Hello,

We sell hand tools to furniture makers and joiners, and we want our own coping saw for moulding joints, fretwork and dovetail waste. Customers complain that on ordinary saws the blade goes slack when they turn it, and its two ends never point the same way.

The saw must take standard 6 1/2 inch pin-end blades: 165 mm between pins, though some measure only 162, 2.3 mm wide and 0.5 thick, with cross pins 1 mm across and 4.5 long. We want 250 N in the blade, set by finger with no more than 0.5 N m. The frame must not stay bent after 375 N. It should cut 75 mm in from a board's edge.

With the blade taut, the user should be able to turn it through a full circle and lock it in line with the frame, square to it or diagonally, to either side, with both ends at the same angle. A hard 3 N m twist on the handle must not damage the lock. Blades are changed without tools, also for inside cuts, and if one snaps, no part may drop off.

The handle must give room for a hand 100 mm wide. The saw should weigh no more than 280 g and fit our box insert, 440 x 140 x 35 mm inside. It will live in unheated, damp workshops among sawdust, and must not seize there.

We expect to sell 1,000 a year. We can pay 85 euros for each complete saw, and 5,000 euros once for all tooling.

Regards,
Purchasing, hand tools

## Design

**What the blade asks of the frame**

The blade pulls the two ends of the frame together with 250 N, and with 375 N when someone overdoes it. With a throat of about 90 mm, the pull acts 99.5 mm from the middle of the spine and bends it with 250 × 99.5 = 24.9 N m. The other load is the hand: 3 N m of twist, and side pushes on the handle.

The box leaves 140 mm across. The handle takes 15 mm beyond the blade's line, so the back of the frame may lie up to 125 mm from it. I put it at 111.3, with the spine's waist 91.2 mm from the blade.

**A frame that is light enough**

A bent steel strip on edge is the cheap answer. Even at a 75 mm throat, a 12 x 4 strip closes by about 4 mm at 250 N and weighs 48 mm² × 384 mm × 7.85 = 145 g. The handle and the two swivel heads come to about 150 g, so that saw is over 280 g.

Aluminium plate with windows does better. The spine is 16.6 mm wide and 7 thick, with a 4.5 mm chord at each edge. The chords alone have a second moment of area of about 2,400 mm⁴. A solid bar of that size has 2,670, so filling the windows would buy 11 percent of stiffness for 1.8 times the section.

Peak stress in the frame is estimated at 330 to 350 MPa at 375 N. That rules out 6061-T6, which yields near 276 MPa, so spine and arms are 7075-T6 with a yield of 503.

A die for casting the frame would cost several times the 5,000 euros, so the frame is milled. Cut from one plate, it would need a blank of about 250 x 103 mm. I split it into a spine and two arms, which need about a third less plate. The arm is symmetric through its thickness, so one part turned over serves both ends.

**Corners that cannot work loose**

Each spine end has a 2.9 mm tenon in a 3 mm slot in the arm, with a 5 mm dowel through both. The arm also bears on a 7 mm land at its inner horn. The land acts 17.7 mm from the dowel, so it carries 24.9 N m / 17.7 mm = 1,410 N at working tension, and the dowel about 1,300 N. In double shear that is 1,300 / 39 = 33 MPa. From there the seam opens to 0.15 mm at the back, so that the arm seats in one place only; epoxy fills the gap and stops the arm rocking back.

**Turning the blade while it is taut**

The usual holder is clamped by the handle, and turning it means slackening the blade. Here tension and rotation are separate. Each blade holder slides in a sleeve, and the sleeve turns in a barrel at the arm's tip. A 2.5 mm key pin through the sleeve stands in a slot in the holder, so the holder slides but cannot turn in the sleeve.

The front sleeve is led round only by the blade. A plain thrust washer would resist with about 250 N × 0.15 × 4.5 mm = 170 N mm. The blade's torsional stiffness is about 80,000 × 0.096 / 165 = 47 N mm per radian, so it would wind up more than half a turn before the front end moved. A thrust ball bearing, 6 x 12 x 4.5, is therefore necessary. A 6 x 10 x 3 ball bearing in the barrel's nose guides the holder.

**Locking both ends at the same angle**

A screw clamping a plain sleeve would need 3,000 / (6 × 0.15) = 3,300 N, which fingers cannot set. Instead the sleeve has eight countersunk seats, 45 degrees apart, and a stem with a 90 degree cone enters one of them by 1.4 mm. The cone pulls a seat in from more than 10 degrees aside. A window in the barrel shows the seats.

At 3 N m the cone takes 3,000 / 5.27 = 570 N. If the arm's thread alone held the 4 mm stem, 4.8 mm from the load, the bending stress would be 436 MPa, with 45 MPa of thrust on top. Stainless 420, tempered to a yield of 600 MPa, stands that, and the hole in the barrel backs the tip. A brass thumbwheel in a window of the arm drives the stem. It backs out 2 mm, two and a half turns, and then meets the window's end, so it cannot be lost.

**Tension by finger, and a firm handle**

The front knob is a nut on the holder's M6 tail and bears on the sleeve's end. With friction of 0.15, 250 N takes 250 × (0.16 + 0.46 + 0.77) mm = 0.35 N m. The front holder travels from 3 mm inward to 6 mm outward.

The handle is a nut on the rear holder, which slides 4 mm inward for hooking the blade. Screwed home with 1.5 N m, it clamps its collar to the sleeve with 1,500 / 1.39 = about 1,080 N. That clamp closes within the sleeve and never loads the thrust bearing, so the swivel stays free. The joint stays shut up to about 2.5 N m of bending, or 27 N sideways at the handle's swell. Beyond that a 6 mm long pilot bears in the sleeve's mouth.

**Making 1,000 a year without dies**

- **Spine and arms:** milled from plate on both faces, then tumbled and anodised. The windows' tight corners have radii of 1.8 mm or more for the cutter.
- **Barrels:** 6061-T6, milled from bar and bored from the outer end in one direction, so the bearing seats line up.
- **Sleeves, holders and stems:** turned from tempered stainless bar, which needs no hardening afterwards.
- **Knob and collar:** 6061-T6, turned, with the same milled outside.
- **Handle:** turned beech, 122.5 mm long and 30 across, epoxied to an aluminium stud.
- **Bought:** blade, bearings, washers, dowels, rivets and set screws.

**Putting it together**

1. Coat the tenons with epoxy, slide on the arms and press in the corner dowels.
2. Hold each thumbwheel in its window, screw the stem in from the arm's tip and tighten the set screw.
3. Slide each holder into its sleeve and press in the key pin.
4. Load each barrel with nose bearing, washer, thrust bearing and greased sleeve, then press in the retaining pin.
5. Push the barrels onto the arms, close the locks to centre them, and set two rivets in each.
6. Bond stud, collar and handle, and let them cure. Hook in a blade, then screw on handle and knob.

**Check against the brief**

- **Blades of 162 to 165 mm:** met; with both holders inward the pins' seats are 158 mm apart.
- **250 N with at most 0.5 N m:** met, 0.35 N m.
- **No lasting bend at 375 N:** to be tested; estimated 330 to 350 MPa against 503.
- **75 mm reach:** met; 91 mm at mid-blade and at least 86 at the spine's wider ends.
- **Full turn under tension, lock angles:** met, with eight positions 45 degrees apart at each end. The same angle at both ends is not yet sure: the front can lag by 15 degrees, and the cone catches about 12.
- **3 N m twist:** to be tested. The lock stem holds by calculation, but the barrel's fork and rivets carry the twist too, and their stresses must be worked out first. Twisted the loosening way, the handle unscrews at about 1.2 N m and slackens the blade, so its collar needs a catch on the sleeve.
- **Blade change without tools:** met, also through a hole for inside cuts; at 158 mm even a 162 mm blade has 4 mm of slack, and a pin leaves its notch with about 2.7.
- **Nothing drops off:** met; retaining pins hold the sleeves and key pins the holders.
- **Hand of 100 mm:** met, 122.5 mm.
- **280 g:** met, 235 g.
- **Box:** met, 397 x 126 x 30 mm.
- **Damp and dust:** to be tested. Rivets, set screws, key pins and bearings are not stainless, and dust can enter the barrels' windows. Stainless equivalents and covered windows are needed before release.
- **85 euros:** not costed; quotes for 1,000 a year must come before release. Common parts at both ends and catalogue bearings serve it.
- **5,000 euros of tooling:** not costed; there are no dies, only fixtures and jigs, still to be quoted.

The main trade-off is give. The spine alone closes the frame by about 2.4 mm at 250 N, and with the arms the estimate is 4.4. Tensioning therefore takes nearly five turns, but a blade that stretches 0.1 mm loses only about 5 N. A 162 mm blade wound to the stop could reach about 500 N and an estimated 450 MPa, which leaves little margin. The front slot must end sooner, though a 165 mm blade needs about 4.7 of its 6 mm outward. The front end also lags the handle by an estimated 11 to 15 degrees, so its knob may need a nudge before locking. The seats or the stem's point must be altered to catch 15 degrees.

design.py (build123d, millimetres) builds the pieces and their assembly, and ends with product, the parts list, where each made piece names the folder of its shop programs. Its other words: bodies: what moves as one, the first standing still; joins: how the copies of a body hold; joints: a tree, each at 0 in the pose drawn; after: joints that move first; holds_by: the pair that keeps a setting, or hand, or load; lifted: off the floor for this move; flexible: thin and springy; stops: copies that meet at the end of a range; couples: gears, screws, belts and cables; order: each copy with the way it comes from, and how far; show: about six seconds of the product at work; stands: false if it is held, hung or bolted down; bends: pressed aside as the other moves; yearly: how many are made in a year; spec: the ratings, loads, sizes and flows of such a product; aside: pushed off its place meanwhile.

FILE: design.py
"""Coping saw: a milled aluminium truss frame, swivelling blade holders and a turned beech handle.

The blade lies along y with the handle at -y and the spine at -x. The two ends of the frame are alike.
Each holder slides in a sleeve that turns on ball bearings in its barrel, where a pin keeps it.
The handle is screwed home against its sleeve, and backed off only to change blades. The front knob sets the tension.
"""
from math import cos, radians, sin, sqrt, tan

from build123d import *


# Blade: standard 6 1/2 inch pin-end coping blade, 18 teeth an inch
BLADE_SPAN, BLADE_W, BLADE_T, BLADE_END = 165, 2.3, 0.5, 2.5
TOOTH_PITCH, TOOTH_DEPTH, TEETH = 25.4 / 18, 0.7, 90
TOOTH_SET = 0.1  # to the left and right in turn
BLADE_PIN_D, BLADE_PIN_L = 1, 4.5

# Frame
THROAT, BACK = 91.2, 111.3  # from the blade to the spine's waist and to its back
LOCK_Y = 110.5  # from the blade's middle to each lock stem
FRAME_T, EDGE, CORNER_R = 7, 0.5, 1.8  # thickness, chamfer, smallest inside radius
SEAM_X, SEAM_Y, SEAM_R = -131, 41.5, 46.3  # arc on which spine and arm meet
SEAM_LAND, SEAM_GAP = 4, 0.15  # the arm bears on a land at its horn; toward the heel the seam opens, and epoxy fills it
CORNER_PIN_Y, CORNER_PIN_D = 83, 5  # dowel, flush with both faces
TENON_T, TENON_REACH, TENON_ANGLE, TENON_RELIEF = 3, 7, 45, 60  # reach beyond the pin; slant of its end and of its inner edge
SLIP, FIT = 0.1, 0.04  # come off tenon and tongue, and off round spigots
BREAK, LEAD_IN = 0.3, 0.7  # chamfers on turned edges and on the starts of threads
PRESS = 0.01  # a dowel's hole is this much undersize
END_GAP = 0.2  # under the end of the tenon, and half of it under the tongue's

# Spine
WAIST_W, WAIST_Y, FLARE_Y, BELLY_Y, BEND_R = 16.6, 40, 51, 55, 10
SPINE_X = -THROAT - WAIST_W / 2
SPINE_CHORD, SPINE_RIM, STAGGER = 4.5, 4.6, 1  # STAGGER: between a bend of the outline and the window's
CROSS_Y, CROSS_T, CROSS_WAIST, CROSS_WINDOW_Y = 12.5, 5.4, 1.2, 2.2
DIAGONAL_Y, DIAGONAL_ANGLE, DIAGONAL_W, DIAGONAL_T = 32.5, 58, 3, 4
GROOVE_XS, GROOVE_Y, GROOVE_L, GROOVE_W, GROOVE_DEPTH = (-1, 4.7), 69, 22, 2.4, 0.7

# Arm, from the point where the lock stem's axis meets the blade's
ARM_TAPER, ARM_HALF, HEEL_R, ARM_CHORD = 14, 16.7, 19, 3.4  # ARM_HALF: half width, carried on to the blade
RIB_X, RIB_Y = -40, -65.5  # centre of the curved rib
HORN_X, HORN_Y, HORN_R, HORN_TIP_R = -87.3, -47, 18, 1.2
WEB_T, WEB_NEAR, WEB_FAR = 3.5, 13.9, 16.3  # the web's edges, below the arm's outer edge
GUSSET_X, GUSSET_ANGLE = -100.5, 41
STRUT_X, STRUT_W, STRUT_R, WINDOW_END = -59.2, 3.4, 2.6, -33.2
PADS = ((-31, 8), (-21.3, 9))  # the tip thickens in two steps: start, thickness
WHEEL_BACK, WHEEL_FRONT, WHEEL_KNEE = -29, -16.7, -18.8
VEE_X, VEE_ANGLE, VEE_R, VEE_GAP = -9.7, 30, 3, 0.1
TONGUE_T = 5
TONGUE_X, SCALLOP_X, SCALLOP_R = -8.8, -10, 8  # its end reaches 1.5 d past the rivets, and is cut back where the stem leaves it
RIVET_X, RIVET_PITCH, RIVET_D, RIVET_HOLE, RIVET_HEAD_D, RIVET_HEAD_H = -11.8, 19.4, 2, 2.1, 3.5, 1.2  # round head rivets DIN 660

# Barrel, from the same point
BARREL_IN, BARREL_OUT, BARREL_R, DOME_R = -19.2, 12.8, 9.5, 6
NOSE_HALF, NOSE_R, BAND_STEP, BAND_Y, RAMP_ANGLE = 7, 5.5, 1, 5.5, 30
LUG_T, EAR_R = PADS[-1][1], 1
SIGHT_L, SIGHT_W, SIGHT_Y, EXIT_D = 6.5, 3.8, 0.5, 7.5
BORE_D, PLAY, LIP = 12, 0.07, 1  # LIP: the wall in front of the nose bearing
RADIAL_D, RADIAL_H, RADIAL_RING_D, END_PLAY = 10, 3, 7, 0.2  # ball bearing MR106ZZ, 6 x 10 x 3, guides the holder at the nose
WASHER_BORE, WASHER_H = 6.4, 1.6  # washer ISO 7089 M6 backs the whole of the thrust bearing's race
THRUST_H, RACE_H = 4.5, 1.2  # thrust ball bearing F6-12M, 6 x 12 x 4.5
RETAINER_Y, RETAINER_D, RETAINER_L = 4.3, 2.5, 4  # dowel in the fork's floor; its tip stands in the sleeve's groove

# Sleeve and its lock
SLEEVE_PROUD, SLEEVE_BORE, NECK_GROOVE_D, NECK_GROOVE_W = 0.5, 6.1, 9, 3.5  # the groove clears its pin, so that the thrust bearing takes the pull
PILOT_D, PILOT_L, PILOT_DEPTH = 8.5, 6, 6.3  # knob and handle stud are piloted in the sleeve's mouth
LOCK_SEATS, LOCK_D = 8, 3.8  # countersunk at 90 degrees
LOCK_HOLE_D, LOCK_DEPTH, DRILL_POINT = 1.5, 1.6, 118  # room for the stem's point
KEY_Y, KEY_D, KEY_L, KEY_PLAY = -5.5, 2.5, 10, 0.1  # hardened dowel ISO 8734 through the sleeve and the holder's slot
FRONT_TRAVEL, REAR_TRAVEL = (-3, 6), (-4, 0)  # of each holder, toward and away from the blade
STEM_D, STEM_CHAMFER = 4, 0.4
STEM_THREAD_D, STEM_PITCH, STEM_RELIEF = 5, 0.8, 1.4  # M5 inside the arm; the relief keeps it clear of the fork's floor and cheeks as the cone seats
STEM_POINT_D, GUIDE_D = 1, 4.2  # the 90 degree point draws a seat in from 12 degrees aside; the barrel backs the tip under a hard twist
STEM_SPIGOT_D, STEM_SPIGOT_L, STEM_FLAT, STEM_FLAT_L = 3, 5.5, 0.3, 3.5  # with a flat for the set screw
WHEEL_X, WHEEL_L, WHEEL_D, WHEEL_BAND, WHEEL_RIM_D, WHEEL_BOSS_D, WHEEL_STEP = -20, 7, 11.5, 4, 9.5, 7.5, 1
WHEEL_BORE_L, SET_SCREW_D, SET_SCREW_L = 6, 3, 4  # set screw ISO 4026
KNURL_TEETH, KNURL_DEPTH, KNURL_ANGLE = 24, 0.25, 30
WHEEL_TURN = (45, 180)  # where the set screws come to stand, front and rear

# Blade holder, from the blade's pin
HOLDER_D, HOLDER_NOSE_D, HOLDER_NOSE, HOLDER_NOSE_R, HOLDER_STEP = 6, 5.5, 4.3, 1.8, 3
HOLDER_TAIL, HOLDER_THREAD, HOLDER_PITCH = 47.5, 19, 1  # M6
NOTCH_W, NOTCH_ANGLE = 1.2, 40  # for the cross pin of a standard pin-end blade
SLIT_W, SLIT_END = 0.7, 7

# Tension knob and handle collar, from the face that bears on the sleeve
NECK_D, NECK_L, HEX_AF, HEX_L, RING_D, RING_L = 15, 2.2, 13, 3, 19, 8
FLUTES, FLUTE_D, FLUTE_DEPTH = 7, 2, 0.2  # to each of six fields; round like the cutter
SOCKET_D, SOCKET_PITCH, SOCKET_L, RELIEF_D, RELIEF_W = 14, 1, 6.5, 14.2, 1.6  # the knob's end is an open M14 x 1 socket
FERRULE_D = 16  # the collar's socket, which bands the handle's neck

# Handle: radius and distance from the collar, where its three tangent arcs meet
COLLAR, THROW, SWELL, BUTT = (9.2, 0), (11.4, 28), (15, 80), (9.3, 122.5)
BUTT_R = 2.5
TANG_D, TANG_L, TANG_ROOM, GLUE_GAP = 10, 45, 1, 0.2
TAP_L, TAP_DRILL_L = 14, 17  # M6 in the stud
TANG_KNURL = (4, 20)  # from and to; it keys the tang against turning and is drawn plain
GLUE_GROOVES, GLUE_GROOVE_W, GLUE_GROOVE_DEPTH = (38, 31, 24), 2, 0.5

# Worked out from the sizes above
AXIS_Z = SWELL[0]
FORK_X = TONGUE_X + END_GAP / 2
NOSE_FLOOR = BARREL_IN + LIP
BORE_FLOOR = NOSE_FLOOR + RADIAL_H + END_PLAY
SLEEVE_Y = BORE_FLOOR + WASHER_H + THRUST_H
HOLDER_Y = BLADE_SPAN / 2 - LOCK_Y
KNOB_Y = BARREL_OUT + SLEEVE_PROUD
RING_Z = NECK_L + HEX_L
KNOB_L = RING_Z + RING_L
SOCKET_Z = KNOB_L - SOCKET_L
STUD_L = PILOT_L + SOCKET_Z
WOOD_TENON_L = SOCKET_L - END_GAP
TANG_HOLE_L = TANG_L + TANG_ROOM - END_GAP
FLUTE_STEP = 60 / (FLUTES + 1)
SLEEVE_R = (BORE_D - PLAY) / 2
CONE = 1 / tan(radians(DRILL_POINT / 2))
LOCK_FLOOR = SLEEVE_R - LOCK_D / 2
STEM_L = -WHEEL_X + STEM_SPIGOT_L - LOCK_FLOOR
STEM_THREAD = (-FORK_X + STEM_RELIEF - LOCK_FLOOR, -WHEEL_FRONT - LOCK_FLOOR)
FLAT_X = (STEM_SPIGOT_D - FIT) / 2 - STEM_FLAT
LOCK_STROKE = WHEEL_X - WHEEL_L - WHEEL_BACK
SET_SCREW_Z = WHEEL_L - WHEEL_STEP - WHEEL_BAND / 2
TIP_HALF = (ARM_HALF + VEE_X * tan(radians(ARM_TAPER))) / (1 + tan(radians(ARM_TAPER)) * tan(radians(VEE_ANGLE)))
RIB_R = -(RIB_Y + ARM_HALF) * cos(radians(ARM_TAPER)) - RIB_X * sin(radians(ARM_TAPER))
HORN = (SEAM_X + sqrt(SEAM_R**2 - (HORN_Y + LOCK_Y - SEAM_Y) ** 2), HORN_Y)
RIVETS = [(RIVET_X, side * RIVET_PITCH / 2) for side in (-1, 1)]
CORNER_PIN = (SPINE_X, CORNER_PIN_Y - LOCK_Y)
ON_END, UP_TO = (Align.CENTER, Align.CENTER, Align.MIN), (Align.MAX, Align.CENTER, Align.CENTER)


def edge_at(x, inset=0):
    """The point of the arm's outer edge at x, or of a parallel further in."""
    return x, ARM_HALF + x * tan(radians(ARM_TAPER)) - inset / cos(radians(ARM_TAPER))


def arc_at(x, cx, cy, r):
    """The point of a circle's upper half at x."""
    return x, cy + sqrt(r**2 - (x - cx) ** 2)


def vee_at(y, gap=0):
    """The point of the V between arm and barrel at y."""
    return VEE_X + gap - abs(y) * tan(radians(VEE_ANGLE)), y


def corners(sketch, *points):
    return [sketch.vertices().sort_by_distance((*p, 0))[0] for p in points]


def plate(profile, thickness):
    """A profile, equally thick on both sides of z = 0, with all its edges chamfered."""
    with BuildPart(mode=Mode.PRIVATE) as p:
        extrude(profile, thickness / 2, dir=(0, 0, 1), both=True)
        levels = p.edges().group_by(Axis.Z)
        chamfer(levels[0] + levels[-1], EDGE)
    return p.part


def arm_outline(gap=SEAM_GAP):
    heel = arc_at(-BACK, SEAM_X, SEAM_Y - LOCK_Y, SEAM_R + gap)
    land = arc_at(HORN[0] - SEAM_LAND, SEAM_X, SEAM_Y - LOCK_Y, SEAM_R)
    rib_start = arc_at(HORN_X, RIB_X, RIB_Y, RIB_R)
    rib_end = arc_at(RIB_X + RIB_R * sin(radians(ARM_TAPER)), RIB_X, RIB_Y, RIB_R)
    with BuildSketch(mode=Mode.PRIVATE) as s:
        with BuildLine():
            Polyline(rib_end, vee_at(-TIP_HALF), vee_at(0), vee_at(TIP_HALF), edge_at(-BACK), heel)
            RadiusArc(heel, land, SEAM_R)
            RadiusArc(land, HORN, SEAM_R)
            Polyline(HORN, (HORN_X, HORN_Y), rib_start)
            RadiusArc(rib_start, rib_end, RIB_R)
        make_face()
        for point, r in ((edge_at(-BACK), HEEL_R), (rib_start, HORN_R), ((HORN_X, HORN_Y), HORN_TIP_R), (vee_at(0), VEE_R)):
            fillet(corners(s, point), r)
    return s.sketch


def arm_truss():
    """The arm's outline, less its two long windows and the thumbwheel's."""
    with BuildSketch(mode=Mode.PRIVATE) as s:
        gusset = Vector(edge_at(GUSSET_X, ARM_CHORD))
        foot = gusset + Vector(30, 0).rotate(Axis.Z, -GUSSET_ANGLE)
        Polygon(gusset, foot, (WINDOW_END, foot.Y), edge_at(WINDOW_END, ARM_CHORD), align=None)
        with Locations((RIB_X, RIB_Y)):
            Circle(RIB_R + ARM_CHORD, mode=Mode.SUBTRACT)
        with Locations(edge_at(STRUT_X)):
            Rectangle(STRUT_W, 40, rotation=ARM_TAPER, mode=Mode.SUBTRACT)
        fillet(s.vertices().filter_by(lambda v: abs(v.X - STRUT_X) < 2 * STRUT_W), STRUT_R)
        fillet(corners(s, gusset, foot, edge_at(WINDOW_END), (WINDOW_END, -ARM_HALF)), CORNER_R)
    with BuildSketch(mode=Mode.PRIVATE) as wheel:
        side = [edge_at(WHEEL_BACK, ARM_CHORD), edge_at(WHEEL_KNEE, ARM_CHORD), (WHEEL_FRONT, STEM_D)]
        Polygon(*[(x, -y) for x, y in side], *side[::-1], align=None)
        fillet(wheel.vertices(), CORNER_R)
    return arm_outline() - s.sketch - wheel.sketch


def tongue_profile():
    with BuildSketch(mode=Mode.PRIVATE) as s:
        Polygon(vee_at(-TIP_HALF), (TONGUE_X, -BARREL_OUT), (TONGUE_X, BARREL_OUT), vee_at(TIP_HALF), (WHEEL_FRONT + 1, 0), align=None)
        with Locations((SCALLOP_X + SCALLOP_R, 0)):
            Circle(SCALLOP_R, mode=Mode.SUBTRACT)
    return s.sketch


def tenon_end(gap=0):
    """The plane in which the spine's tenon ends inside the arm; it faces the spine."""
    way = Vector(1, 0).rotate(Axis.Z, TENON_ANGLE)
    return Plane(Vector(CORNER_PIN) + way * (TENON_REACH + gap), z_dir=-way)


def make_arm():
    truss = arm_truss()
    with BuildPart() as arm:
        add(plate(truss, FRAME_T))
        for start, thickness in PADS:
            add(plate(split(truss, Plane.YZ.offset(start), mode=Mode.PRIVATE), thickness))
        with BuildSketch():  # a straight web crosses under the curved rib: inside the first window
            Polygon(edge_at(GUSSET_X, WEB_NEAR), (STRUT_X, HORN_Y), edge_at(STRUT_X, WEB_NEAR), align=None)
            add(arm_outline(), mode=Mode.INTERSECT)
            add(truss, mode=Mode.SUBTRACT)
        with BuildSketch():  # and in the throat
            Polygon(edge_at(HORN_X, WEB_FAR), edge_at(0, WEB_FAR), edge_at(0), edge_at(HORN_X), align=None)
            with Locations((RIB_X, RIB_Y)):
                Circle(RIB_R, mode=Mode.INTERSECT)
        extrude(amount=WEB_T / 2, both=True)
        extrude(tongue_profile(), (TONGUE_T - SLIP) / 2, both=True)
        with Locations(tenon_end(END_GAP).origin):  # slot for the tenon
            Box(40, 80, TENON_T, rotation=(0, 0, TENON_ANGLE), align=UP_TO, mode=Mode.SUBTRACT)
        with Locations(CORNER_PIN):
            Hole((CORNER_PIN_D - PRESS) / 2)
        with Locations(*RIVETS):
            Hole(RIVET_HOLE / 2)
        with BuildSketch(Plane.YZ):  # M5 for the lock stem
            Circle(STEM_THREAD_D / 2)
        extrude(amount=WHEEL_X, mode=Mode.SUBTRACT)
    return arm.part


def spine_profiles():
    """The truss, and what is thinner: the recesses beside the cross, the diagonals and the tenons."""
    half, back, seam = WAIST_W / 2, -BACK - SPINE_X, (SEAM_X - SPINE_X, SEAM_Y)
    heel, belly = arc_at(back, *seam, SEAM_R), (seam[0] + sqrt(SEAM_R**2 - (BELLY_Y - SEAM_Y) ** 2), BELLY_Y)
    with BuildSketch() as outline:
        with BuildLine():
            Polyline(belly, (half, WAIST_Y), (half, 0), (-half, 0), (-half, WAIST_Y), (back, FLARE_Y), heel)
            RadiusArc(heel, belly, SEAM_R)
        make_face()
        fillet(corners(outline, belly, (half, WAIST_Y), (-half, WAIST_Y), (back, FLARE_Y)), BEND_R)
        mirror(about=Plane.XZ)
    with BuildSketch() as window:
        inner, rim = half - SPINE_CHORD, SEAM_R - SPINE_RIM
        top, knee = arc_at(back + SPINE_CHORD, *seam, rim), (seam[0] + sqrt(rim**2 - (BELLY_Y - STAGGER - SEAM_Y) ** 2), BELLY_Y - STAGGER)
        bends = [knee, (inner, WAIST_Y + STAGGER), (inner, CROSS_Y), (-inner, CROSS_Y), (-inner, WAIST_Y + STAGGER), (back + SPINE_CHORD, FLARE_Y)]
        with BuildLine():
            Polyline(*bends[:3], (0, CROSS_WINDOW_Y), *bends[3:], top)
            RadiusArc(top, knee, rim)
        make_face()
        fillet(corners(window, *bends), BEND_R - SPINE_CHORD)
        fillet(corners(window, top, (0, CROSS_WINDOW_Y)), CORNER_R)
    with BuildSketch() as openings:  # the diagonal parts each window in two
        add(window.sketch)
        with Locations((0, DIAGONAL_Y)):
            Rectangle(30, DIAGONAL_W, rotation=DIAGONAL_ANGLE, mode=Mode.SUBTRACT)
        fillet(corners(openings, (-inner, DIAGONAL_Y - inner), (inner, DIAGONAL_Y + inner)), CORNER_R)
    with BuildSketch() as recesses:  # these leave the cross standing
        Polygon((CROSS_WAIST / 2, 0), (half, -CROSS_Y), (half, CROSS_Y), align=None)
        fillet(corners(recesses, (0, 0)), VEE_R)
        mirror(about=Plane.YZ)
    both_ends = lambda sketch: sketch + mirror(sketch, Plane.XZ, mode=Mode.PRIVATE)
    clear_of_horn = Plane(HORN, z_dir=Vector(0, 1).rotate(Axis.Z, TENON_RELIEF))
    tenon = Pos(-SPINE_X, LOCK_Y) * split(split(arm_outline(gap=0), tenon_end()), clear_of_horn)
    return outline.sketch - both_ends(window.sketch) - recesses.sketch, recesses.sketch, both_ends(window.sketch - openings.sketch), both_ends(tenon)


def make_spine():
    truss, recesses, diagonals, tenons = spine_profiles()
    with BuildPart() as spine:
        add(plate(truss, FRAME_T))
        for profile, thickness in ((recesses, CROSS_T), (diagonals, DIAGONAL_T), (tenons, TENON_T - SLIP)):
            extrude(profile, thickness / 2, both=True)
        with Locations(*[(x, side * GROOVE_Y, z * FRAME_T / 2) for x in GROOVE_XS for side in (-1, 1) for z in (-1, 1)]):
            Box(GROOVE_W, GROOVE_L, 2 * GROOVE_DEPTH, mode=Mode.SUBTRACT)
        with Locations((0, CORNER_PIN_Y), (0, -CORNER_PIN_Y)):
            Hole((CORNER_PIN_D - PRESS) / 2)
    return spine.part


def across(y):
    """The plane square to the blade at y; it faces the blade's middle."""
    return Plane.XZ.offset(-y)


def barrel_section(step=0):
    """Flats and round of the barrel's nose, or of its band, which stands a step higher."""
    with BuildSketch(mode=Mode.PRIVATE) as s:
        with Locations((-BARREL_R, 0)):
            RectangleRounded(2 * (BARREL_R + NOSE_HALF + step), 2 * (NOSE_HALF + step), NOSE_R + step)
    return s.sketch


def lug_profile():
    with BuildSketch(mode=Mode.PRIVATE) as s:
        ears = [vee_at(side * BARREL_OUT, VEE_GAP) for side in (1, -1)]
        Polygon((-BORE_D / 2, -BARREL_OUT), (-BORE_D / 2, BARREL_OUT), ears[0], vee_at(0, VEE_GAP), ears[1], align=None)
        fillet(corners(s, vee_at(0)), VEE_R)
        fillet(corners(s, *ears), EAR_R)
    return s.sketch


def make_barrel():
    with BuildPart() as barrel:
        extrude(across(BARREL_OUT) * barrel_section(BAND_STEP), BARREL_OUT - BAND_Y)
        extrude(across(BAND_Y) * barrel_section(BAND_STEP), BAND_STEP / tan(radians(RAMP_ANGLE)), taper=RAMP_ANGLE)
        extrude(across(BARREL_OUT) * barrel_section(), BARREL_OUT - BARREL_IN)
        with BuildSketch() as dome:
            Polygon((0, BARREL_IN), (BARREL_R, BARREL_IN), (BARREL_R, BARREL_OUT), (0, BARREL_OUT), align=None)
            fillet(corners(dome, (BARREL_R, BARREL_IN)), DOME_R)
        revolve(axis=Axis.Y, mode=Mode.INTERSECT)
        add(plate(lug_profile(), LUG_T))
        with Locations((FORK_X, 0)):  # fork
            Box(20, 40, TONGUE_T, align=UP_TO, mode=Mode.SUBTRACT)
        for d, floor in ((EXIT_D, BARREL_IN), (RADIAL_D, NOSE_FLOOR), (BORE_D, BORE_FLOOR)):
            with BuildSketch(across(BARREL_OUT)):
                Circle(d / 2)
            extrude(amount=BARREL_OUT - floor, mode=Mode.SUBTRACT)
        with BuildSketch():  # window in which the lock seats show
            with Locations((0, SIGHT_Y)):
                SlotOverall(SIGHT_L, SIGHT_W, rotation=90)
        extrude(amount=BARREL_R, both=True, mode=Mode.SUBTRACT)
        with Locations(*RIVETS):
            Hole(RIVET_HOLE / 2)
        with BuildSketch(Plane.YZ):  # for the lock stem and the retaining pin
            Circle(GUIDE_D / 2)
            with Locations((RETAINER_Y, 0)):
                Circle((RETAINER_D - PRESS) / 2)
        extrude(amount=FORK_X, mode=Mode.SUBTRACT)
    return barrel.part


def turned(*points):
    """A profile of (radius, z), revolved about z."""
    with BuildSketch(Plane.XZ, mode=Mode.PRIVATE) as s:
        Polygon(*points, align=None)
    return revolve(s.sketch, Axis.Z, mode=Mode.PRIVATE)


def rim(part, r, z):
    """The circular edge of that radius at that height."""
    return part.edges().filter_by(GeomType.CIRCLE).filter_by(lambda e: abs(e.radius - r) + abs(e.arc_center.Z - z) < 0.01)

def make_index_sleeve():
    """Along z from the lock seats. Knob or handle bears on its outer end, and its inner end on the thrust bearing."""
    with BuildPart() as sleeve:
        with Locations((0, 0, SLEEVE_Y)):
            Cylinder(SLEEVE_R, KNOB_Y - SLEEVE_Y, align=ON_END)
        chamfer(sleeve.edges().filter_by(GeomType.CIRCLE), BREAK)
        with Locations((0, 0, KNOB_Y)):
            CounterBoreHole(SLEEVE_BORE / 2, PILOT_D / 2, PILOT_DEPTH)
        chamfer(rim(sleeve, PILOT_D / 2, KNOB_Y), BREAK)
        with BuildSketch(Plane.XZ):  # groove for the retaining pin
            with Locations((SLEEVE_R, RETAINER_Y)):
                Rectangle(2 * SLEEVE_R - NECK_GROOVE_D, NECK_GROOVE_W)
        revolve(axis=Axis.Z, mode=Mode.SUBTRACT)
        with BuildSketch(Plane.XZ):  # for the key pin
            with Locations((0, KEY_Y)):
                Circle((KEY_D - PRESS) / 2)
        extrude(amount=BORE_D, both=True, mode=Mode.SUBTRACT)
        r, floor = LOCK_HOLE_D / 2, SLEEVE_R - LOCK_DEPTH
        seat = turned((0, floor - r * CONE), (r, floor), (r, LOCK_FLOOR + r), (LOCK_D, LOCK_FLOOR + LOCK_D), (0, LOCK_FLOOR + LOCK_D))
        with PolarLocations(0, LOCK_SEATS):
            add(seat.rotate(Axis.Y, 90), mode=Mode.SUBTRACT)
    return sleeve.part


def key_slot(travel):
    """Where the key pin stands in a holder at the two ends of its travel."""
    return [KEY_Y - HOLDER_Y - at for at in travel[::-1]]


def slotted_holder(travel):
    """Along z from the blade's pin."""
    major, r, nose, thread = HOLDER_D / 2, (HOLDER_D - PLAY) / 2, HOLDER_NOSE_D / 2, HOLDER_TAIL - HOLDER_THREAD
    with BuildPart() as holder:
        add(turned((0, -HOLDER_NOSE), (nose, -HOLDER_NOSE), (nose, HOLDER_STEP), (r, HOLDER_STEP + 1), (r, thread - 1), (major, thread),
                   (major, HOLDER_TAIL), (0, HOLDER_TAIL)))
        fillet(rim(holder, nose, -HOLDER_NOSE), HOLDER_NOSE_R)
        chamfer(rim(holder, major, HOLDER_TAIL), LEAD_IN)
        with Locations((0, 0, SLIT_END)):
            Box(2 * HOLDER_D, SLIT_W, 20, align=(Align.CENTER, Align.CENTER, Align.MAX), mode=Mode.SUBTRACT)
        with BuildSketch(Plane.XZ):  # the notch leans, so that the blade's pull seats its pin
            root = Vector(0, (NOTCH_W - BLADE_PIN_D) / 2)
            SlotCenterPoint(root + Vector(-3, 0).rotate(Axis.Z, -NOTCH_ANGLE), root, NOTCH_W)
        extrude(amount=HOLDER_D, both=True, mode=Mode.SUBTRACT)
        with BuildSketch(Plane.XZ):  # the slot's ends stop the holder
            inner, outer = key_slot(travel)
            with Locations((0, (inner + outer) / 2)):
                SlotOverall(outer - inner + KEY_D, KEY_D + KEY_PLAY, rotation=90)
        extrude(amount=HOLDER_D, both=True, mode=Mode.SUBTRACT)
    return holder.part


def make_blade_holder():
    """At the front: its long slot lets the knob tension the blade."""
    return slotted_holder(FRONT_TRAVEL)


def make_rear_blade_holder():
    """The handle draws the end of its short slot against the key pin, and so clamps itself on the sleeve."""
    return slotted_holder(REAR_TRAVEL)


def fluted_blank():
    """The outside that knob and collar share: neck, spanner flats and fluted ring."""
    neck, ring = NECK_D / 2, RING_D / 2
    with BuildPart(mode=Mode.PRIVATE) as blank:
        add(turned((0, 0), (neck, 0), (neck, RING_Z), (ring, RING_Z), (ring, KNOB_L), (0, KNOB_L)))
        chamfer(rim(blank, ring, RING_Z) + rim(blank, ring, KNOB_L), EDGE)
        chamfer(rim(blank, neck, 0), BREAK)
        with BuildSketch(Plane.XY.offset(RING_Z)):  # spanner flats
            Circle(ring)
            RegularPolygon(HEX_AF / 2, 6, major_radius=False, rotation=30, mode=Mode.SUBTRACT)
        extrude(amount=-HEX_L, mode=Mode.SUBTRACT)
        with BuildSketch(Plane.XY.offset(RING_Z)):  # a plain strip stands over each corner of the flats
            for field in range(6):
                with PolarLocations(ring - FLUTE_DEPTH + FLUTE_D / 2, FLUTES, 60 * field + 30 + FLUTE_STEP, FLUTES * FLUTE_STEP):
                    Circle(FLUTE_D / 2)
        extrude(amount=RING_L, mode=Mode.SUBTRACT)
    return blank.part


def make_knob():
    """Tension nut. Friction on the sleeve's end keeps its setting."""
    pilot, tapped, socket, relief = (PILOT_D - FIT) / 2, HOLDER_D / 2, SOCKET_D / 2, RELIEF_D / 2
    with BuildPart() as knob:
        add(fluted_blank())
        with Locations((0, 0, -PILOT_L)):
            Cylinder(pilot, PILOT_L, align=ON_END)
        add(turned((0, -PILOT_L), (tapped, -PILOT_L), (tapped, SOCKET_Z), (relief, SOCKET_Z), (relief, SOCKET_Z + RELIEF_W), (socket, SOCKET_Z + RELIEF_W),
                   (socket, KNOB_L), (0, KNOB_L)), mode=Mode.SUBTRACT)
        chamfer(rim(knob, pilot, -PILOT_L) + rim(knob, socket, KNOB_L), BREAK)
    return knob.part


def make_collar():
    """The handle's ferrule. The stud passes through it."""
    with BuildPart() as collar:
        add(fluted_blank())
        with Locations((0, 0, KNOB_L)):
            CounterBoreHole(PILOT_D / 2, FERRULE_D / 2, SOCKET_L)
    return collar.part


def make_thumbwheel():
    """Along z from its boss."""
    band = WHEEL_L - WHEEL_STEP - WHEEL_BAND
    with BuildPart() as wheel:
        for d, start, length in ((WHEEL_BOSS_D, 0, WHEEL_L), (WHEEL_RIM_D, band - WHEEL_STEP, WHEEL_BAND + 2 * WHEEL_STEP), (WHEEL_D, band, WHEEL_BAND)):
            with Locations((0, 0, start)):
                Cylinder(d / 2, length, align=ON_END)
        chamfer(rim(wheel, WHEEL_RIM_D / 2, WHEEL_L) + rim(wheel, WHEEL_RIM_D / 2, band - WHEEL_STEP) + rim(wheel, WHEEL_BOSS_D / 2, 0), BREAK)
        for hand in (-1, 1):  # diamond knurl
            with PolarLocations(0, KNURL_TEETH), Locations(Location((WHEEL_D / 2, 0, band + WHEEL_BAND / 2), (hand * KNURL_ANGLE, 0, 45))):
                Box(sqrt(2) * KNURL_DEPTH, sqrt(2) * KNURL_DEPTH, 2 * WHEEL_BAND, mode=Mode.SUBTRACT)
        Cylinder(STEM_SPIGOT_D / 2, WHEEL_BORE_L, align=ON_END, mode=Mode.SUBTRACT)
        with Locations(Location((0, 0, SET_SCREW_Z), (0, 90, 0))):
            Cylinder(SET_SCREW_D / 2, WHEEL_D, align=ON_END, mode=Mode.SUBTRACT)
    return wheel.part


def make_lock_stem():
    """Along z from the apex of its cone, which wedges in a lock seat."""
    point, shank, major, spigot = STEM_POINT_D / 2, STEM_D / 2, STEM_THREAD_D / 2, (STEM_SPIGOT_D - FIT) / 2
    (start, end), shoulder = STEM_THREAD, STEM_L - STEM_SPIGOT_L
    with BuildPart() as stem:
        add(turned((0, point), (point, point), (shank, shank), (shank, start), (major, start + major - shank), (major, end - major + shank), (shank, end),
                   (shank, shoulder), (spigot, shoulder), (spigot, STEM_L), (0, STEM_L)))
        chamfer(rim(stem, spigot, STEM_L), STEM_CHAMFER)
        with Locations((FLAT_X + STEM_D / 2, 0, STEM_L - STEM_FLAT_L)):
            Box(STEM_D, STEM_D, STEM_FLAT_L, align=ON_END, mode=Mode.SUBTRACT)
    return stem.part


def make_handle_stud():
    """The handle's nut, pilot and tang in one; along z from the shoulder that bears in the collar."""
    pilot, tang, core = (PILOT_D - FIT) / 2, (TANG_D - GLUE_GAP) / 2, (HOLDER_D - HOLDER_PITCH) / 2
    tapped, drilled = TAP_L - STUD_L, TAP_DRILL_L - STUD_L
    with BuildPart() as stud:
        add(turned((HOLDER_D / 2, -STUD_L), (pilot, -STUD_L), (pilot, 0), (tang, 0), (tang, TANG_L), (0, TANG_L),
                   (0, drilled + core * CONE), (core, drilled), (core, tapped), (HOLDER_D / 2, tapped)))
        chamfer(rim(stud, pilot, -STUD_L), BREAK)
        chamfer(rim(stud, tang, TANG_L), LEAD_IN)
        with BuildSketch(Plane.XZ):  # grooves key the epoxy
            with Locations(*[(tang, z) for z in GLUE_GROOVES]):
                Rectangle(2 * GLUE_GROOVE_DEPTH, GLUE_GROOVE_W)
        revolve(axis=Axis.Z, mode=Mode.SUBTRACT)
    return stud.part


def make_handle():
    with BuildPart() as handle:
        with BuildSketch(Plane.XZ) as s:
            with BuildLine():
                shoulder = TangentArc(SWELL, THROW, tangent=(0, -1))
                TangentArc(THROW, COLLAR, tangent=shoulder % 1)
                Polyline(COLLAR, (0, 0), (0, BUTT[1]), BUTT)
                TangentArc(SWELL, BUTT, tangent=(0, 1))
            make_face()
            fillet(corners(s, BUTT), BUTT_R)
        revolve(axis=Axis.Z)
        with Locations((0, 0, -WOOD_TENON_L)):  # tenon inside the collar, and the tang's hole
            Cylinder((FERRULE_D - GLUE_GAP) / 2, WOOD_TENON_L, align=ON_END)
            Cylinder(TANG_D / 2, TANG_HOLE_L, align=ON_END, mode=Mode.SUBTRACT)
    return handle.part


def make_blade():
    """Bought. The teeth face the spine and cut on the pull."""
    root = TOOTH_DEPTH - BLADE_W / 2
    with BuildPart() as blade:
        with BuildSketch():
            Rectangle(BLADE_W, BLADE_SPAN + 2 * BLADE_END)
            with Locations((-BLADE_W / 2, 0)):
                Rectangle(2 * TOOTH_DEPTH, TEETH * TOOTH_PITCH, mode=Mode.SUBTRACT)
        extrude(amount=BLADE_T / 2, both=True)
        for side in (-1, 1):
            with BuildSketch(Plane.XY.offset(side * TOOTH_SET)):
                with Locations((root, side * TOOTH_PITCH / 2)), GridLocations(0, 2 * TOOTH_PITCH, 1, TEETH // 2):
                    Polygon((0, 0.45 * TOOTH_PITCH), (-TOOTH_DEPTH, -0.4 * TOOTH_PITCH), (0, -0.45 * TOOTH_PITCH), align=None)
            extrude(amount=BLADE_T / 2, both=True)
        with GridLocations(0, BLADE_SPAN, 1, 2):
            Cylinder(BLADE_PIN_D / 2, BLADE_PIN_L)
    return blade.part


def make_dowel(d, length):
    """ISO 2338 or ISO 8734."""
    with BuildPart() as pin:
        Cylinder(d / 2, length, align=ON_END)
        chamfer(pin.edges().filter_by(GeomType.CIRCLE), d / 10)
    return pin.part


def make_rivet():
    """DIN 660, as set."""
    with BuildPart() as rivet:
        with BuildSketch(Plane.XZ):
            with BuildLine():
                head = TangentArc((0, RIVET_HEAD_H), (RIVET_HEAD_D / 2, 0), tangent=(1, 0))
                Polyline(head @ 1, (RIVET_D / 2, 0), (RIVET_D / 2, -LUG_T / 2), (0, -LUG_T / 2), head @ 0)
            make_face()
        revolve(axis=Axis.Z)
        mirror(about=Plane.XY.offset(-LUG_T / 2))
    return rivet.part


def make_set_screw():
    """ISO 4026."""
    with BuildPart() as screw:
        with Locations((0, 0, -SET_SCREW_L)):
            Cylinder(SET_SCREW_D / 2, SET_SCREW_L, align=ON_END)
        chamfer(rim(screw, SET_SCREW_D / 2, -SET_SCREW_L), 0.35)
        with BuildSketch():
            RegularPolygon(0.75, 6, major_radius=False)
        extrude(amount=-1.5, mode=Mode.SUBTRACT)
    return screw.part


def make_ring(outer, bore, height):
    """A washer, or one half of a ball bearing: the housing's ring with the caged balls, or the shaft's."""
    with BuildPart() as ring:
        Cylinder(outer / 2, height, align=ON_END)
        Hole(bore / 2)
    return ring.part


if __name__ == "__main__":
    spine, arm, barrel, sleeve = make_spine(), make_arm(), make_barrel(), make_index_sleeve()
    thumbwheel, stem, set_screw, rivet = make_thumbwheel(), make_lock_stem(), make_set_screw(), make_rivet()
    corner_pin, key_pin, retainer = make_dowel(CORNER_PIN_D, FRAME_T), make_dowel(KEY_D, KEY_L), make_dowel(RETAINER_D, RETAINER_L)
    outer_ring, inner_ring = make_ring(RADIAL_D, RADIAL_RING_D + PLAY, RADIAL_H), make_ring(RADIAL_RING_D, HOLDER_D, RADIAL_H)
    housing_washer, shaft_washer = make_ring(BORE_D, HOLDER_D + 0.2, THRUST_H - RACE_H), make_ring(BORE_D - 0.2, HOLDER_D, RACE_H)
    washer = make_ring(BORE_D, WASHER_BORE, WASHER_H)
    ends = [Location((0, LOCK_Y, AXIS_Z)), Location((0, -LOCK_Y, AXIS_Z), (180, 0, 0))]  # front, rear
    outward = lambda y: Location((0, y, 0), (-90, 0, 0))
    to_spine = lambda x: Location((x, 0, 0), (0, -90, 0))
    locks = [Location((0, side * LOCK_Y, AXIS_Z), (turn, 0, 0)) for side, turn in zip((1, -1), WHEEL_TURN)]
    assembly = Compound(children=[
        Location((SPINE_X, 0, AXIS_Z)) * spine,  # Spine-1
        *[end * arm for end in ends],  # Arm
        *[end * Pos(*CORNER_PIN, -FRAME_T / 2) * corner_pin for end in ends],  # Corner pin
        *[end * barrel for end in ends],  # Barrel
        *[end * Pos(*at, LUG_T / 2) * rivet for end in ends for at in RIVETS],  # Lug rivet
        *[end * outward(NOSE_FLOOR) * outer_ring for end in ends],  # Nose bearing
        *[end * outward(NOSE_FLOOR) * inner_ring for end in ends],  # Nose bearing ring
        *[end * outward(BORE_FLOOR) * washer for end in ends],  # Backing washer
        *[end * outward(BORE_FLOOR + WASHER_H) * housing_washer for end in ends],  # Thrust bearing
        *[end * outward(SLEEVE_Y - RACE_H) * shaft_washer for end in ends],  # Thrust bearing washer
        *[end * outward(0) * sleeve for end in ends],  # Index sleeve
        *[end * Pos(Y=RETAINER_Y) * to_spine(FORK_X + RETAINER_L) * retainer for end in ends],  # Retaining pin
        ends[0] * outward(HOLDER_Y) * make_blade_holder(),  # Blade holder-1
        ends[1] * outward(HOLDER_Y) * make_rear_blade_holder(),  # Rear blade holder-1
        *[end * Pos(0, KEY_Y, -KEY_L / 2) * key_pin for end in ends],  # Key pin
        ends[0] * outward(KNOB_Y) * make_knob(),  # Tension knob-1
        ends[1] * outward(KNOB_Y) * make_collar(),  # Handle collar-1
        *[lock * to_spine(-LOCK_FLOOR) * stem for lock in locks],  # Lock stem
        *[lock * to_spine(WHEEL_X) * thumbwheel for lock in locks],  # Thumbwheel
        *[lock * to_spine(WHEEL_X) * Location((FLAT_X + SET_SCREW_L, 0, SET_SCREW_Z), (0, 90, 0)) * set_screw for lock in locks],  # Set screw
        ends[1] * outward(KNOB_Y + SOCKET_Z) * make_handle_stud(),  # Handle stud-1
        ends[1] * outward(KNOB_Y + KNOB_L) * make_handle(),  # Handle-1
        Location((0, 0, AXIS_Z)) * make_blade(),  # Blade-1
    ])

TRUSS, ALUMINIUM = "aluminium 7075-T6", "aluminium 6061-T6"
STAINLESS = "stainless steel 420"  # bought quenched and tempered, 1.4021 +QT800 with a yield of 600 MPa
BLACK, ROSE_GOLD = "#1c1c1f anodised aluminium", "#e2c0ac anodised aluminium"
THRUST = {"bought": "thrust ball bearing F6-12M, 6 x 12 x 4.5", "material": "bearing steel 100Cr6", "finish": "steel"}
RADIAL = {**THRUST, "bought": "shielded ball bearing MR106ZZ, 6 x 10 x 3"}
thread = lambda male, d, pitch, start, end: {"male": male, "d": d, "pitch": pitch, "from": start, "to": end}
HOLDER = {"material": STAINLESS, "finish": "stainless steel",
          "threads": [thread(True, HOLDER_D, HOLDER_PITCH, [0, 0, HOLDER_TAIL], [0, 0, HOLDER_TAIL - HOLDER_THREAD])]}
ENDS = ((1, 1, "front", "front knob", "Blade holder-1", "Tension knob-1", FRONT_TRAVEL), (2, -1, "rear", "handle", "Rear blade holder-1", "Handle stud-1", REAR_TRAVEL))
IN_FRAME = ("Arm", "Corner pin", "Barrel", "Nose bearing", "Backing washer", "Thrust bearing", "Retaining pin")
WITH_SLEEVE = ("Index sleeve", "Key pin", "Thrust bearing washer", "Nose bearing ring")
TENSION, HAND_TORQUE = 250, 3  # N in the blade, N m on the handle
UNLOCKED, TURN = 360 * LOCK_STROKE / STEM_PITCH, 360 / HOLDER_PITCH  # degrees: of a thumbwheel in all, of a knob for each mm
product = {
    "name": "Coping saw",
    "yearly": 1000,
    "pieces": {
        "Spine": {"folder": "spine", "material": TRUSS, "finish": BLACK},
        "Arm": {"folder": "arm", "material": TRUSS, "finish": BLACK,
                "threads": [thread(False, STEM_THREAD_D, STEM_PITCH, [SCALLOP_X, 0, 0], [WHEEL_FRONT, 0, 0])]},
        "Barrel": {"folder": "barrel", "material": ALUMINIUM, "finish": BLACK},
        "Index sleeve": {"folder": "index_sleeve", "material": STAINLESS, "finish": "stainless steel"},
        "Blade holder": {"folder": "blade_holder", **HOLDER},
        "Rear blade holder": {"folder": "rear_blade_holder", **HOLDER},
        "Tension knob": {"folder": "tension_knob", "material": ALUMINIUM, "finish": ROSE_GOLD,
                "threads": [thread(False, HOLDER_D, HOLDER_PITCH, [0, 0, -PILOT_L], [0, 0, SOCKET_Z]),
                            thread(False, SOCKET_D, SOCKET_PITCH, [0, 0, KNOB_L], [0, 0, SOCKET_Z])]},
        "Handle collar": {"folder": "handle_collar", "material": ALUMINIUM, "finish": ROSE_GOLD},
        "Lock stem": {"folder": "lock_stem", "material": STAINLESS, "finish": "stainless steel",
                "threads": [thread(True, STEM_THREAD_D, STEM_PITCH, *[[0, 0, z] for z in STEM_THREAD])]},
        "Thumbwheel": {"folder": "thumbwheel", "material": "brass C360", "finish": "brass"},
        "Handle stud": {"folder": "handle_stud", "material": TRUSS, "finish": "aluminium",
                "threads": [thread(False, HOLDER_D, HOLDER_PITCH, [0, 0, -STUD_L], [0, 0, TAP_L - STUD_L])]},
        "Handle": {"folder": "handle", "material": "beech", "finish": "beech"},
        "Corner pin": {"bought": "ISO2338 5x7", "finish": "stainless steel"},
        "Lug rivet": {"bought": "RIVET 2x9", "finish": "blackened steel"},
        "Retaining pin": {"bought": "ISO2338 2.5x4", "finish": "stainless steel"},
        "Key pin": {"bought": "hardened dowel ISO 8734, 2.5 m6 x 10", "material": "bearing steel 100Cr6", "finish": "steel"},
        "Set screw": {"bought": "ISO4026 M3x4", "finish": "blackened steel"},
        "Backing washer": {"bought": "ISO7089 M6", "finish": "stainless steel"},
        "Nose bearing": RADIAL,
        "Nose bearing ring": RADIAL,
        "Thrust bearing": THRUST,
        "Thrust bearing washer": THRUST,
        "Blade": {"bought": "coping saw blade, 6 1/2 inch pin end, 18 tpi", "material": "spring steel", "finish": "#9c8a72 steel", "flexible": True},
    },
    "bodies": {
        "rear sleeve": [f"{piece}-2" for piece in WITH_SLEEVE],
        "frame": ["Spine-1", *[f"{piece}-{n}" for piece in IN_FRAME for n in (1, 2)], *[f"Lug rivet-{n}" for n in (1, 2, 3, 4)]],
        "front sleeve": [f"{piece}-1" for piece in WITH_SLEEVE],
        "front holder": ["Blade holder-1"],
        "rear holder": ["Rear blade holder-1", "Blade-1"],  # the blade is only hooked in, and its tension holds it
        "front knob": ["Tension knob-1"],
        "handle": ["Handle collar-1", "Handle stud-1", "Handle-1"],
        "front lock": ["Lock stem-1", "Thumbwheel-1", "Set screw-1"],
        "rear lock": ["Lock stem-2", "Thumbwheel-2", "Set screw-2"],
    },
    "joins": [
        *[[f"Corner pin-{n}", piece, "press"] for n in (1, 2) for piece in (f"Arm-{n}", "Spine-1")],
        *[[f"Arm-{n}", "Spine-1", "glue"] for n in (1, 2)],  # pin and horn carry the blade's pull; epoxy keeps the arm from rocking back
        *[[f"{pin}-{n}", f"{piece}-{n}", "press"] for n in (1, 2) for pin, piece in (("Key pin", "Index sleeve"), ("Retaining pin", "Barrel"))],
        ["Handle stud-1", "Handle-1", "glue"], ["Handle stud-1", "Handle collar-1", "glue"], ["Handle collar-1", "Handle-1", "glue"],
    ],
    "joints": [
        {"name": "swivel", "type": "hinge", "on": "rear sleeve", "moves": "frame", "at": [0, -LOCK_Y, AXIS_Z], "axis": [0, 1, 0], "lifted": True,
         "after": {"front lock": UNLOCKED, "rear lock": UNLOCKED}, "holds_by": ["Lock stem-2", "Index sleeve-2"]},
        # The front sleeve turns by itself; the blade leads it round by the holder's slit
        {"name": "front swivel", "type": "hinge", "on": "frame", "moves": "front sleeve", "at": [0, LOCK_Y, AXIS_Z], "axis": [0, -1, 0],
         "after": {"front lock": UNLOCKED}, "holds_by": ["Lock stem-1", "Index sleeve-1"]},
        *[joint for n, side, end, knob, holder, nut, travel in ENDS for joint in (
            {"name": f"{end} lock", "type": "screw", "on": "frame", "moves": f"{end} lock", "at": [WHEEL_X, side * LOCK_Y, AXIS_Z], "axis": [-1, 0, 0],
             "pitch": STEM_PITCH, "range": [0, UNLOCKED]},
            {"name": f"{end} draw", "type": "slide", "on": f"{end} sleeve", "moves": f"{end} holder", "at": [0, side * LOCK_Y, AXIS_Z], "axis": [0, side, 0],
             "range": list(travel)},
            # The blade's pull keeps a knob on its seat; turned on past the slack end, it screws off its holder
            {"name": knob, "type": "screw", "on": f"{end} holder", "moves": knob, "at": [0, side * (LOCK_Y + KNOB_Y), AXIS_Z], "axis": [0, side, 0],
             "pitch": HOLDER_PITCH, "range": [-TURN * mm for mm in travel[::-1]]})],
    ],
    "couples": [{"follows": f"{end} draw", "drive": knob, "ratio": -1 / TURN, "between": [holder, nut]} for _, _, end, knob, holder, nut, _ in ENDS],
    "stops": [stop for n, side, end, knob, holder, nut, travel in ENDS for stop in (
        {"joint": f"{end} lock", "at": 0, "between": [f"Lock stem-{n}", f"Index sleeve-{n}"]},
        {"joint": f"{end} lock", "at": UNLOCKED, "between": [f"Thumbwheel-{n}", f"Arm-{n}"]},
        *[{"joint": f"{end} draw", "at": at, "between": [holder, f"Key pin-{n}"]} for at in travel])],

    # A slack blade bows. A drawn one stays straight and the frame springs shut instead, 4.4 mm at full tension
    "bends": [["Blade-1", "Blade holder-1"]],
    "order": [
        {"put": ["Spine-1"]},
        *[step for n, side, _, _, holder, _, _ in ENDS for step in (
            {"put": [f"Arm-{n}"], "from": [1, side, 0], "travel": 30},
            {"put": [f"Corner pin-{n}"], "from": [0, 0, 1], "travel": 12},
            {"put": [f"Thumbwheel-{n}"], "from": [0, 0, 1], "travel": 20},
            {"put": [f"Lock stem-{n}"], "from": [1, 0, 0], "travel": 25},
            {"put": [f"Set screw-{n}"], "from": [0, -sin(radians(WHEEL_TURN[n - 1])), cos(radians(WHEEL_TURN[n - 1]))], "travel": 6},
            {"group": f"cartridge {n}", "steps": [
                {"put": [f"Index sleeve-{n}"]},
                {"put": [holder], "from": [0, side, 0], "travel": 50},
                {"put": [f"Key pin-{n}"], "from": [0, 0, 1], "travel": 12}]},
            {"group": f"head {n}", "steps": [  # bearings and sleeve go in greased
                {"put": [f"Barrel-{n}"]},
                {"put": [f"Nose bearing-{n}", f"Nose bearing ring-{n}"], "from": [0, side, 0], "travel": 35},
                {"put": [f"Backing washer-{n}"], "from": [0, side, 0], "travel": 35},
                {"put": [f"Thrust bearing-{n}", f"Thrust bearing washer-{n}"], "from": [0, side, 0], "travel": 35},
                {"put": [f"@cartridge {n}"], "from": [0, side, 0], "travel": 50},
                {"put": [f"Retaining pin-{n}"], "from": [-1, 0, 0], "travel": 15}]},
            {"put": [f"@head {n}"], "from": [1, 0, 0], "travel": 20},
            {"put": [f"Lug rivet-{2 * n - 1}", f"Lug rivet-{2 * n}"], "from": [0, 0, side], "travel": 14})],  # set with the lock closed, which centres the barrel
        {"put": ["Blade-1"], "from": [-1, 0, 0], "travel": 10,  # its pins slide down the slanted notches
         "aside": {holder: [0, side * FRONT_TRAVEL[0], 0] for _, side, _, _, holder, _, _ in ENDS}},
        {"group": "grip", "steps": [
            {"put": ["Handle-1"]},
            {"put": ["Handle stud-1"], "from": [0, 1, 0], "travel": 50},
            {"put": ["Handle collar-1"], "from": [0, 1, 0], "travel": 22}]},
        {"put": ["@grip"], "from": [0, -1, 0], "travel": 15},
        {"put": ["Tension knob-1"], "from": [0, 1, 0], "travel": 15},
    ],
    "show": [
        {"move": {"front knob": TURN}, "seconds": 0.8},
        {"move": {"front knob": 0}, "seconds": 0.8},
        {"move": {"front lock": UNLOCKED, "rear lock": UNLOCKED}, "seconds": 1.2},
        {"move": {"swivel": 180, "front swivel": 180}, "seconds": 2},
        {"move": {"front lock": 0, "rear lock": 0}, "seconds": 1.2},
    ],
    "stands": False,
    "spec": {
        "size": [397, 126, 30], "grams": 235,
        "work": [{"drive": "front knob", "by": "finger", "out": "front draw", "travel": FRONT_TRAVEL[1] - FRONT_TRAVEL[0], "newtons": TENSION}],
        "loads": [*[{"on": f"Barrel-{n}", "newtons": TENSION, "way": [0, -side, 0], "at": [0, side * (LOCK_Y + BORE_FLOOR), AXIS_Z]} for n, side, *_ in ENDS],
                  {"joint": "handle", "newton_metres": HAND_TORQUE}],
    },
}
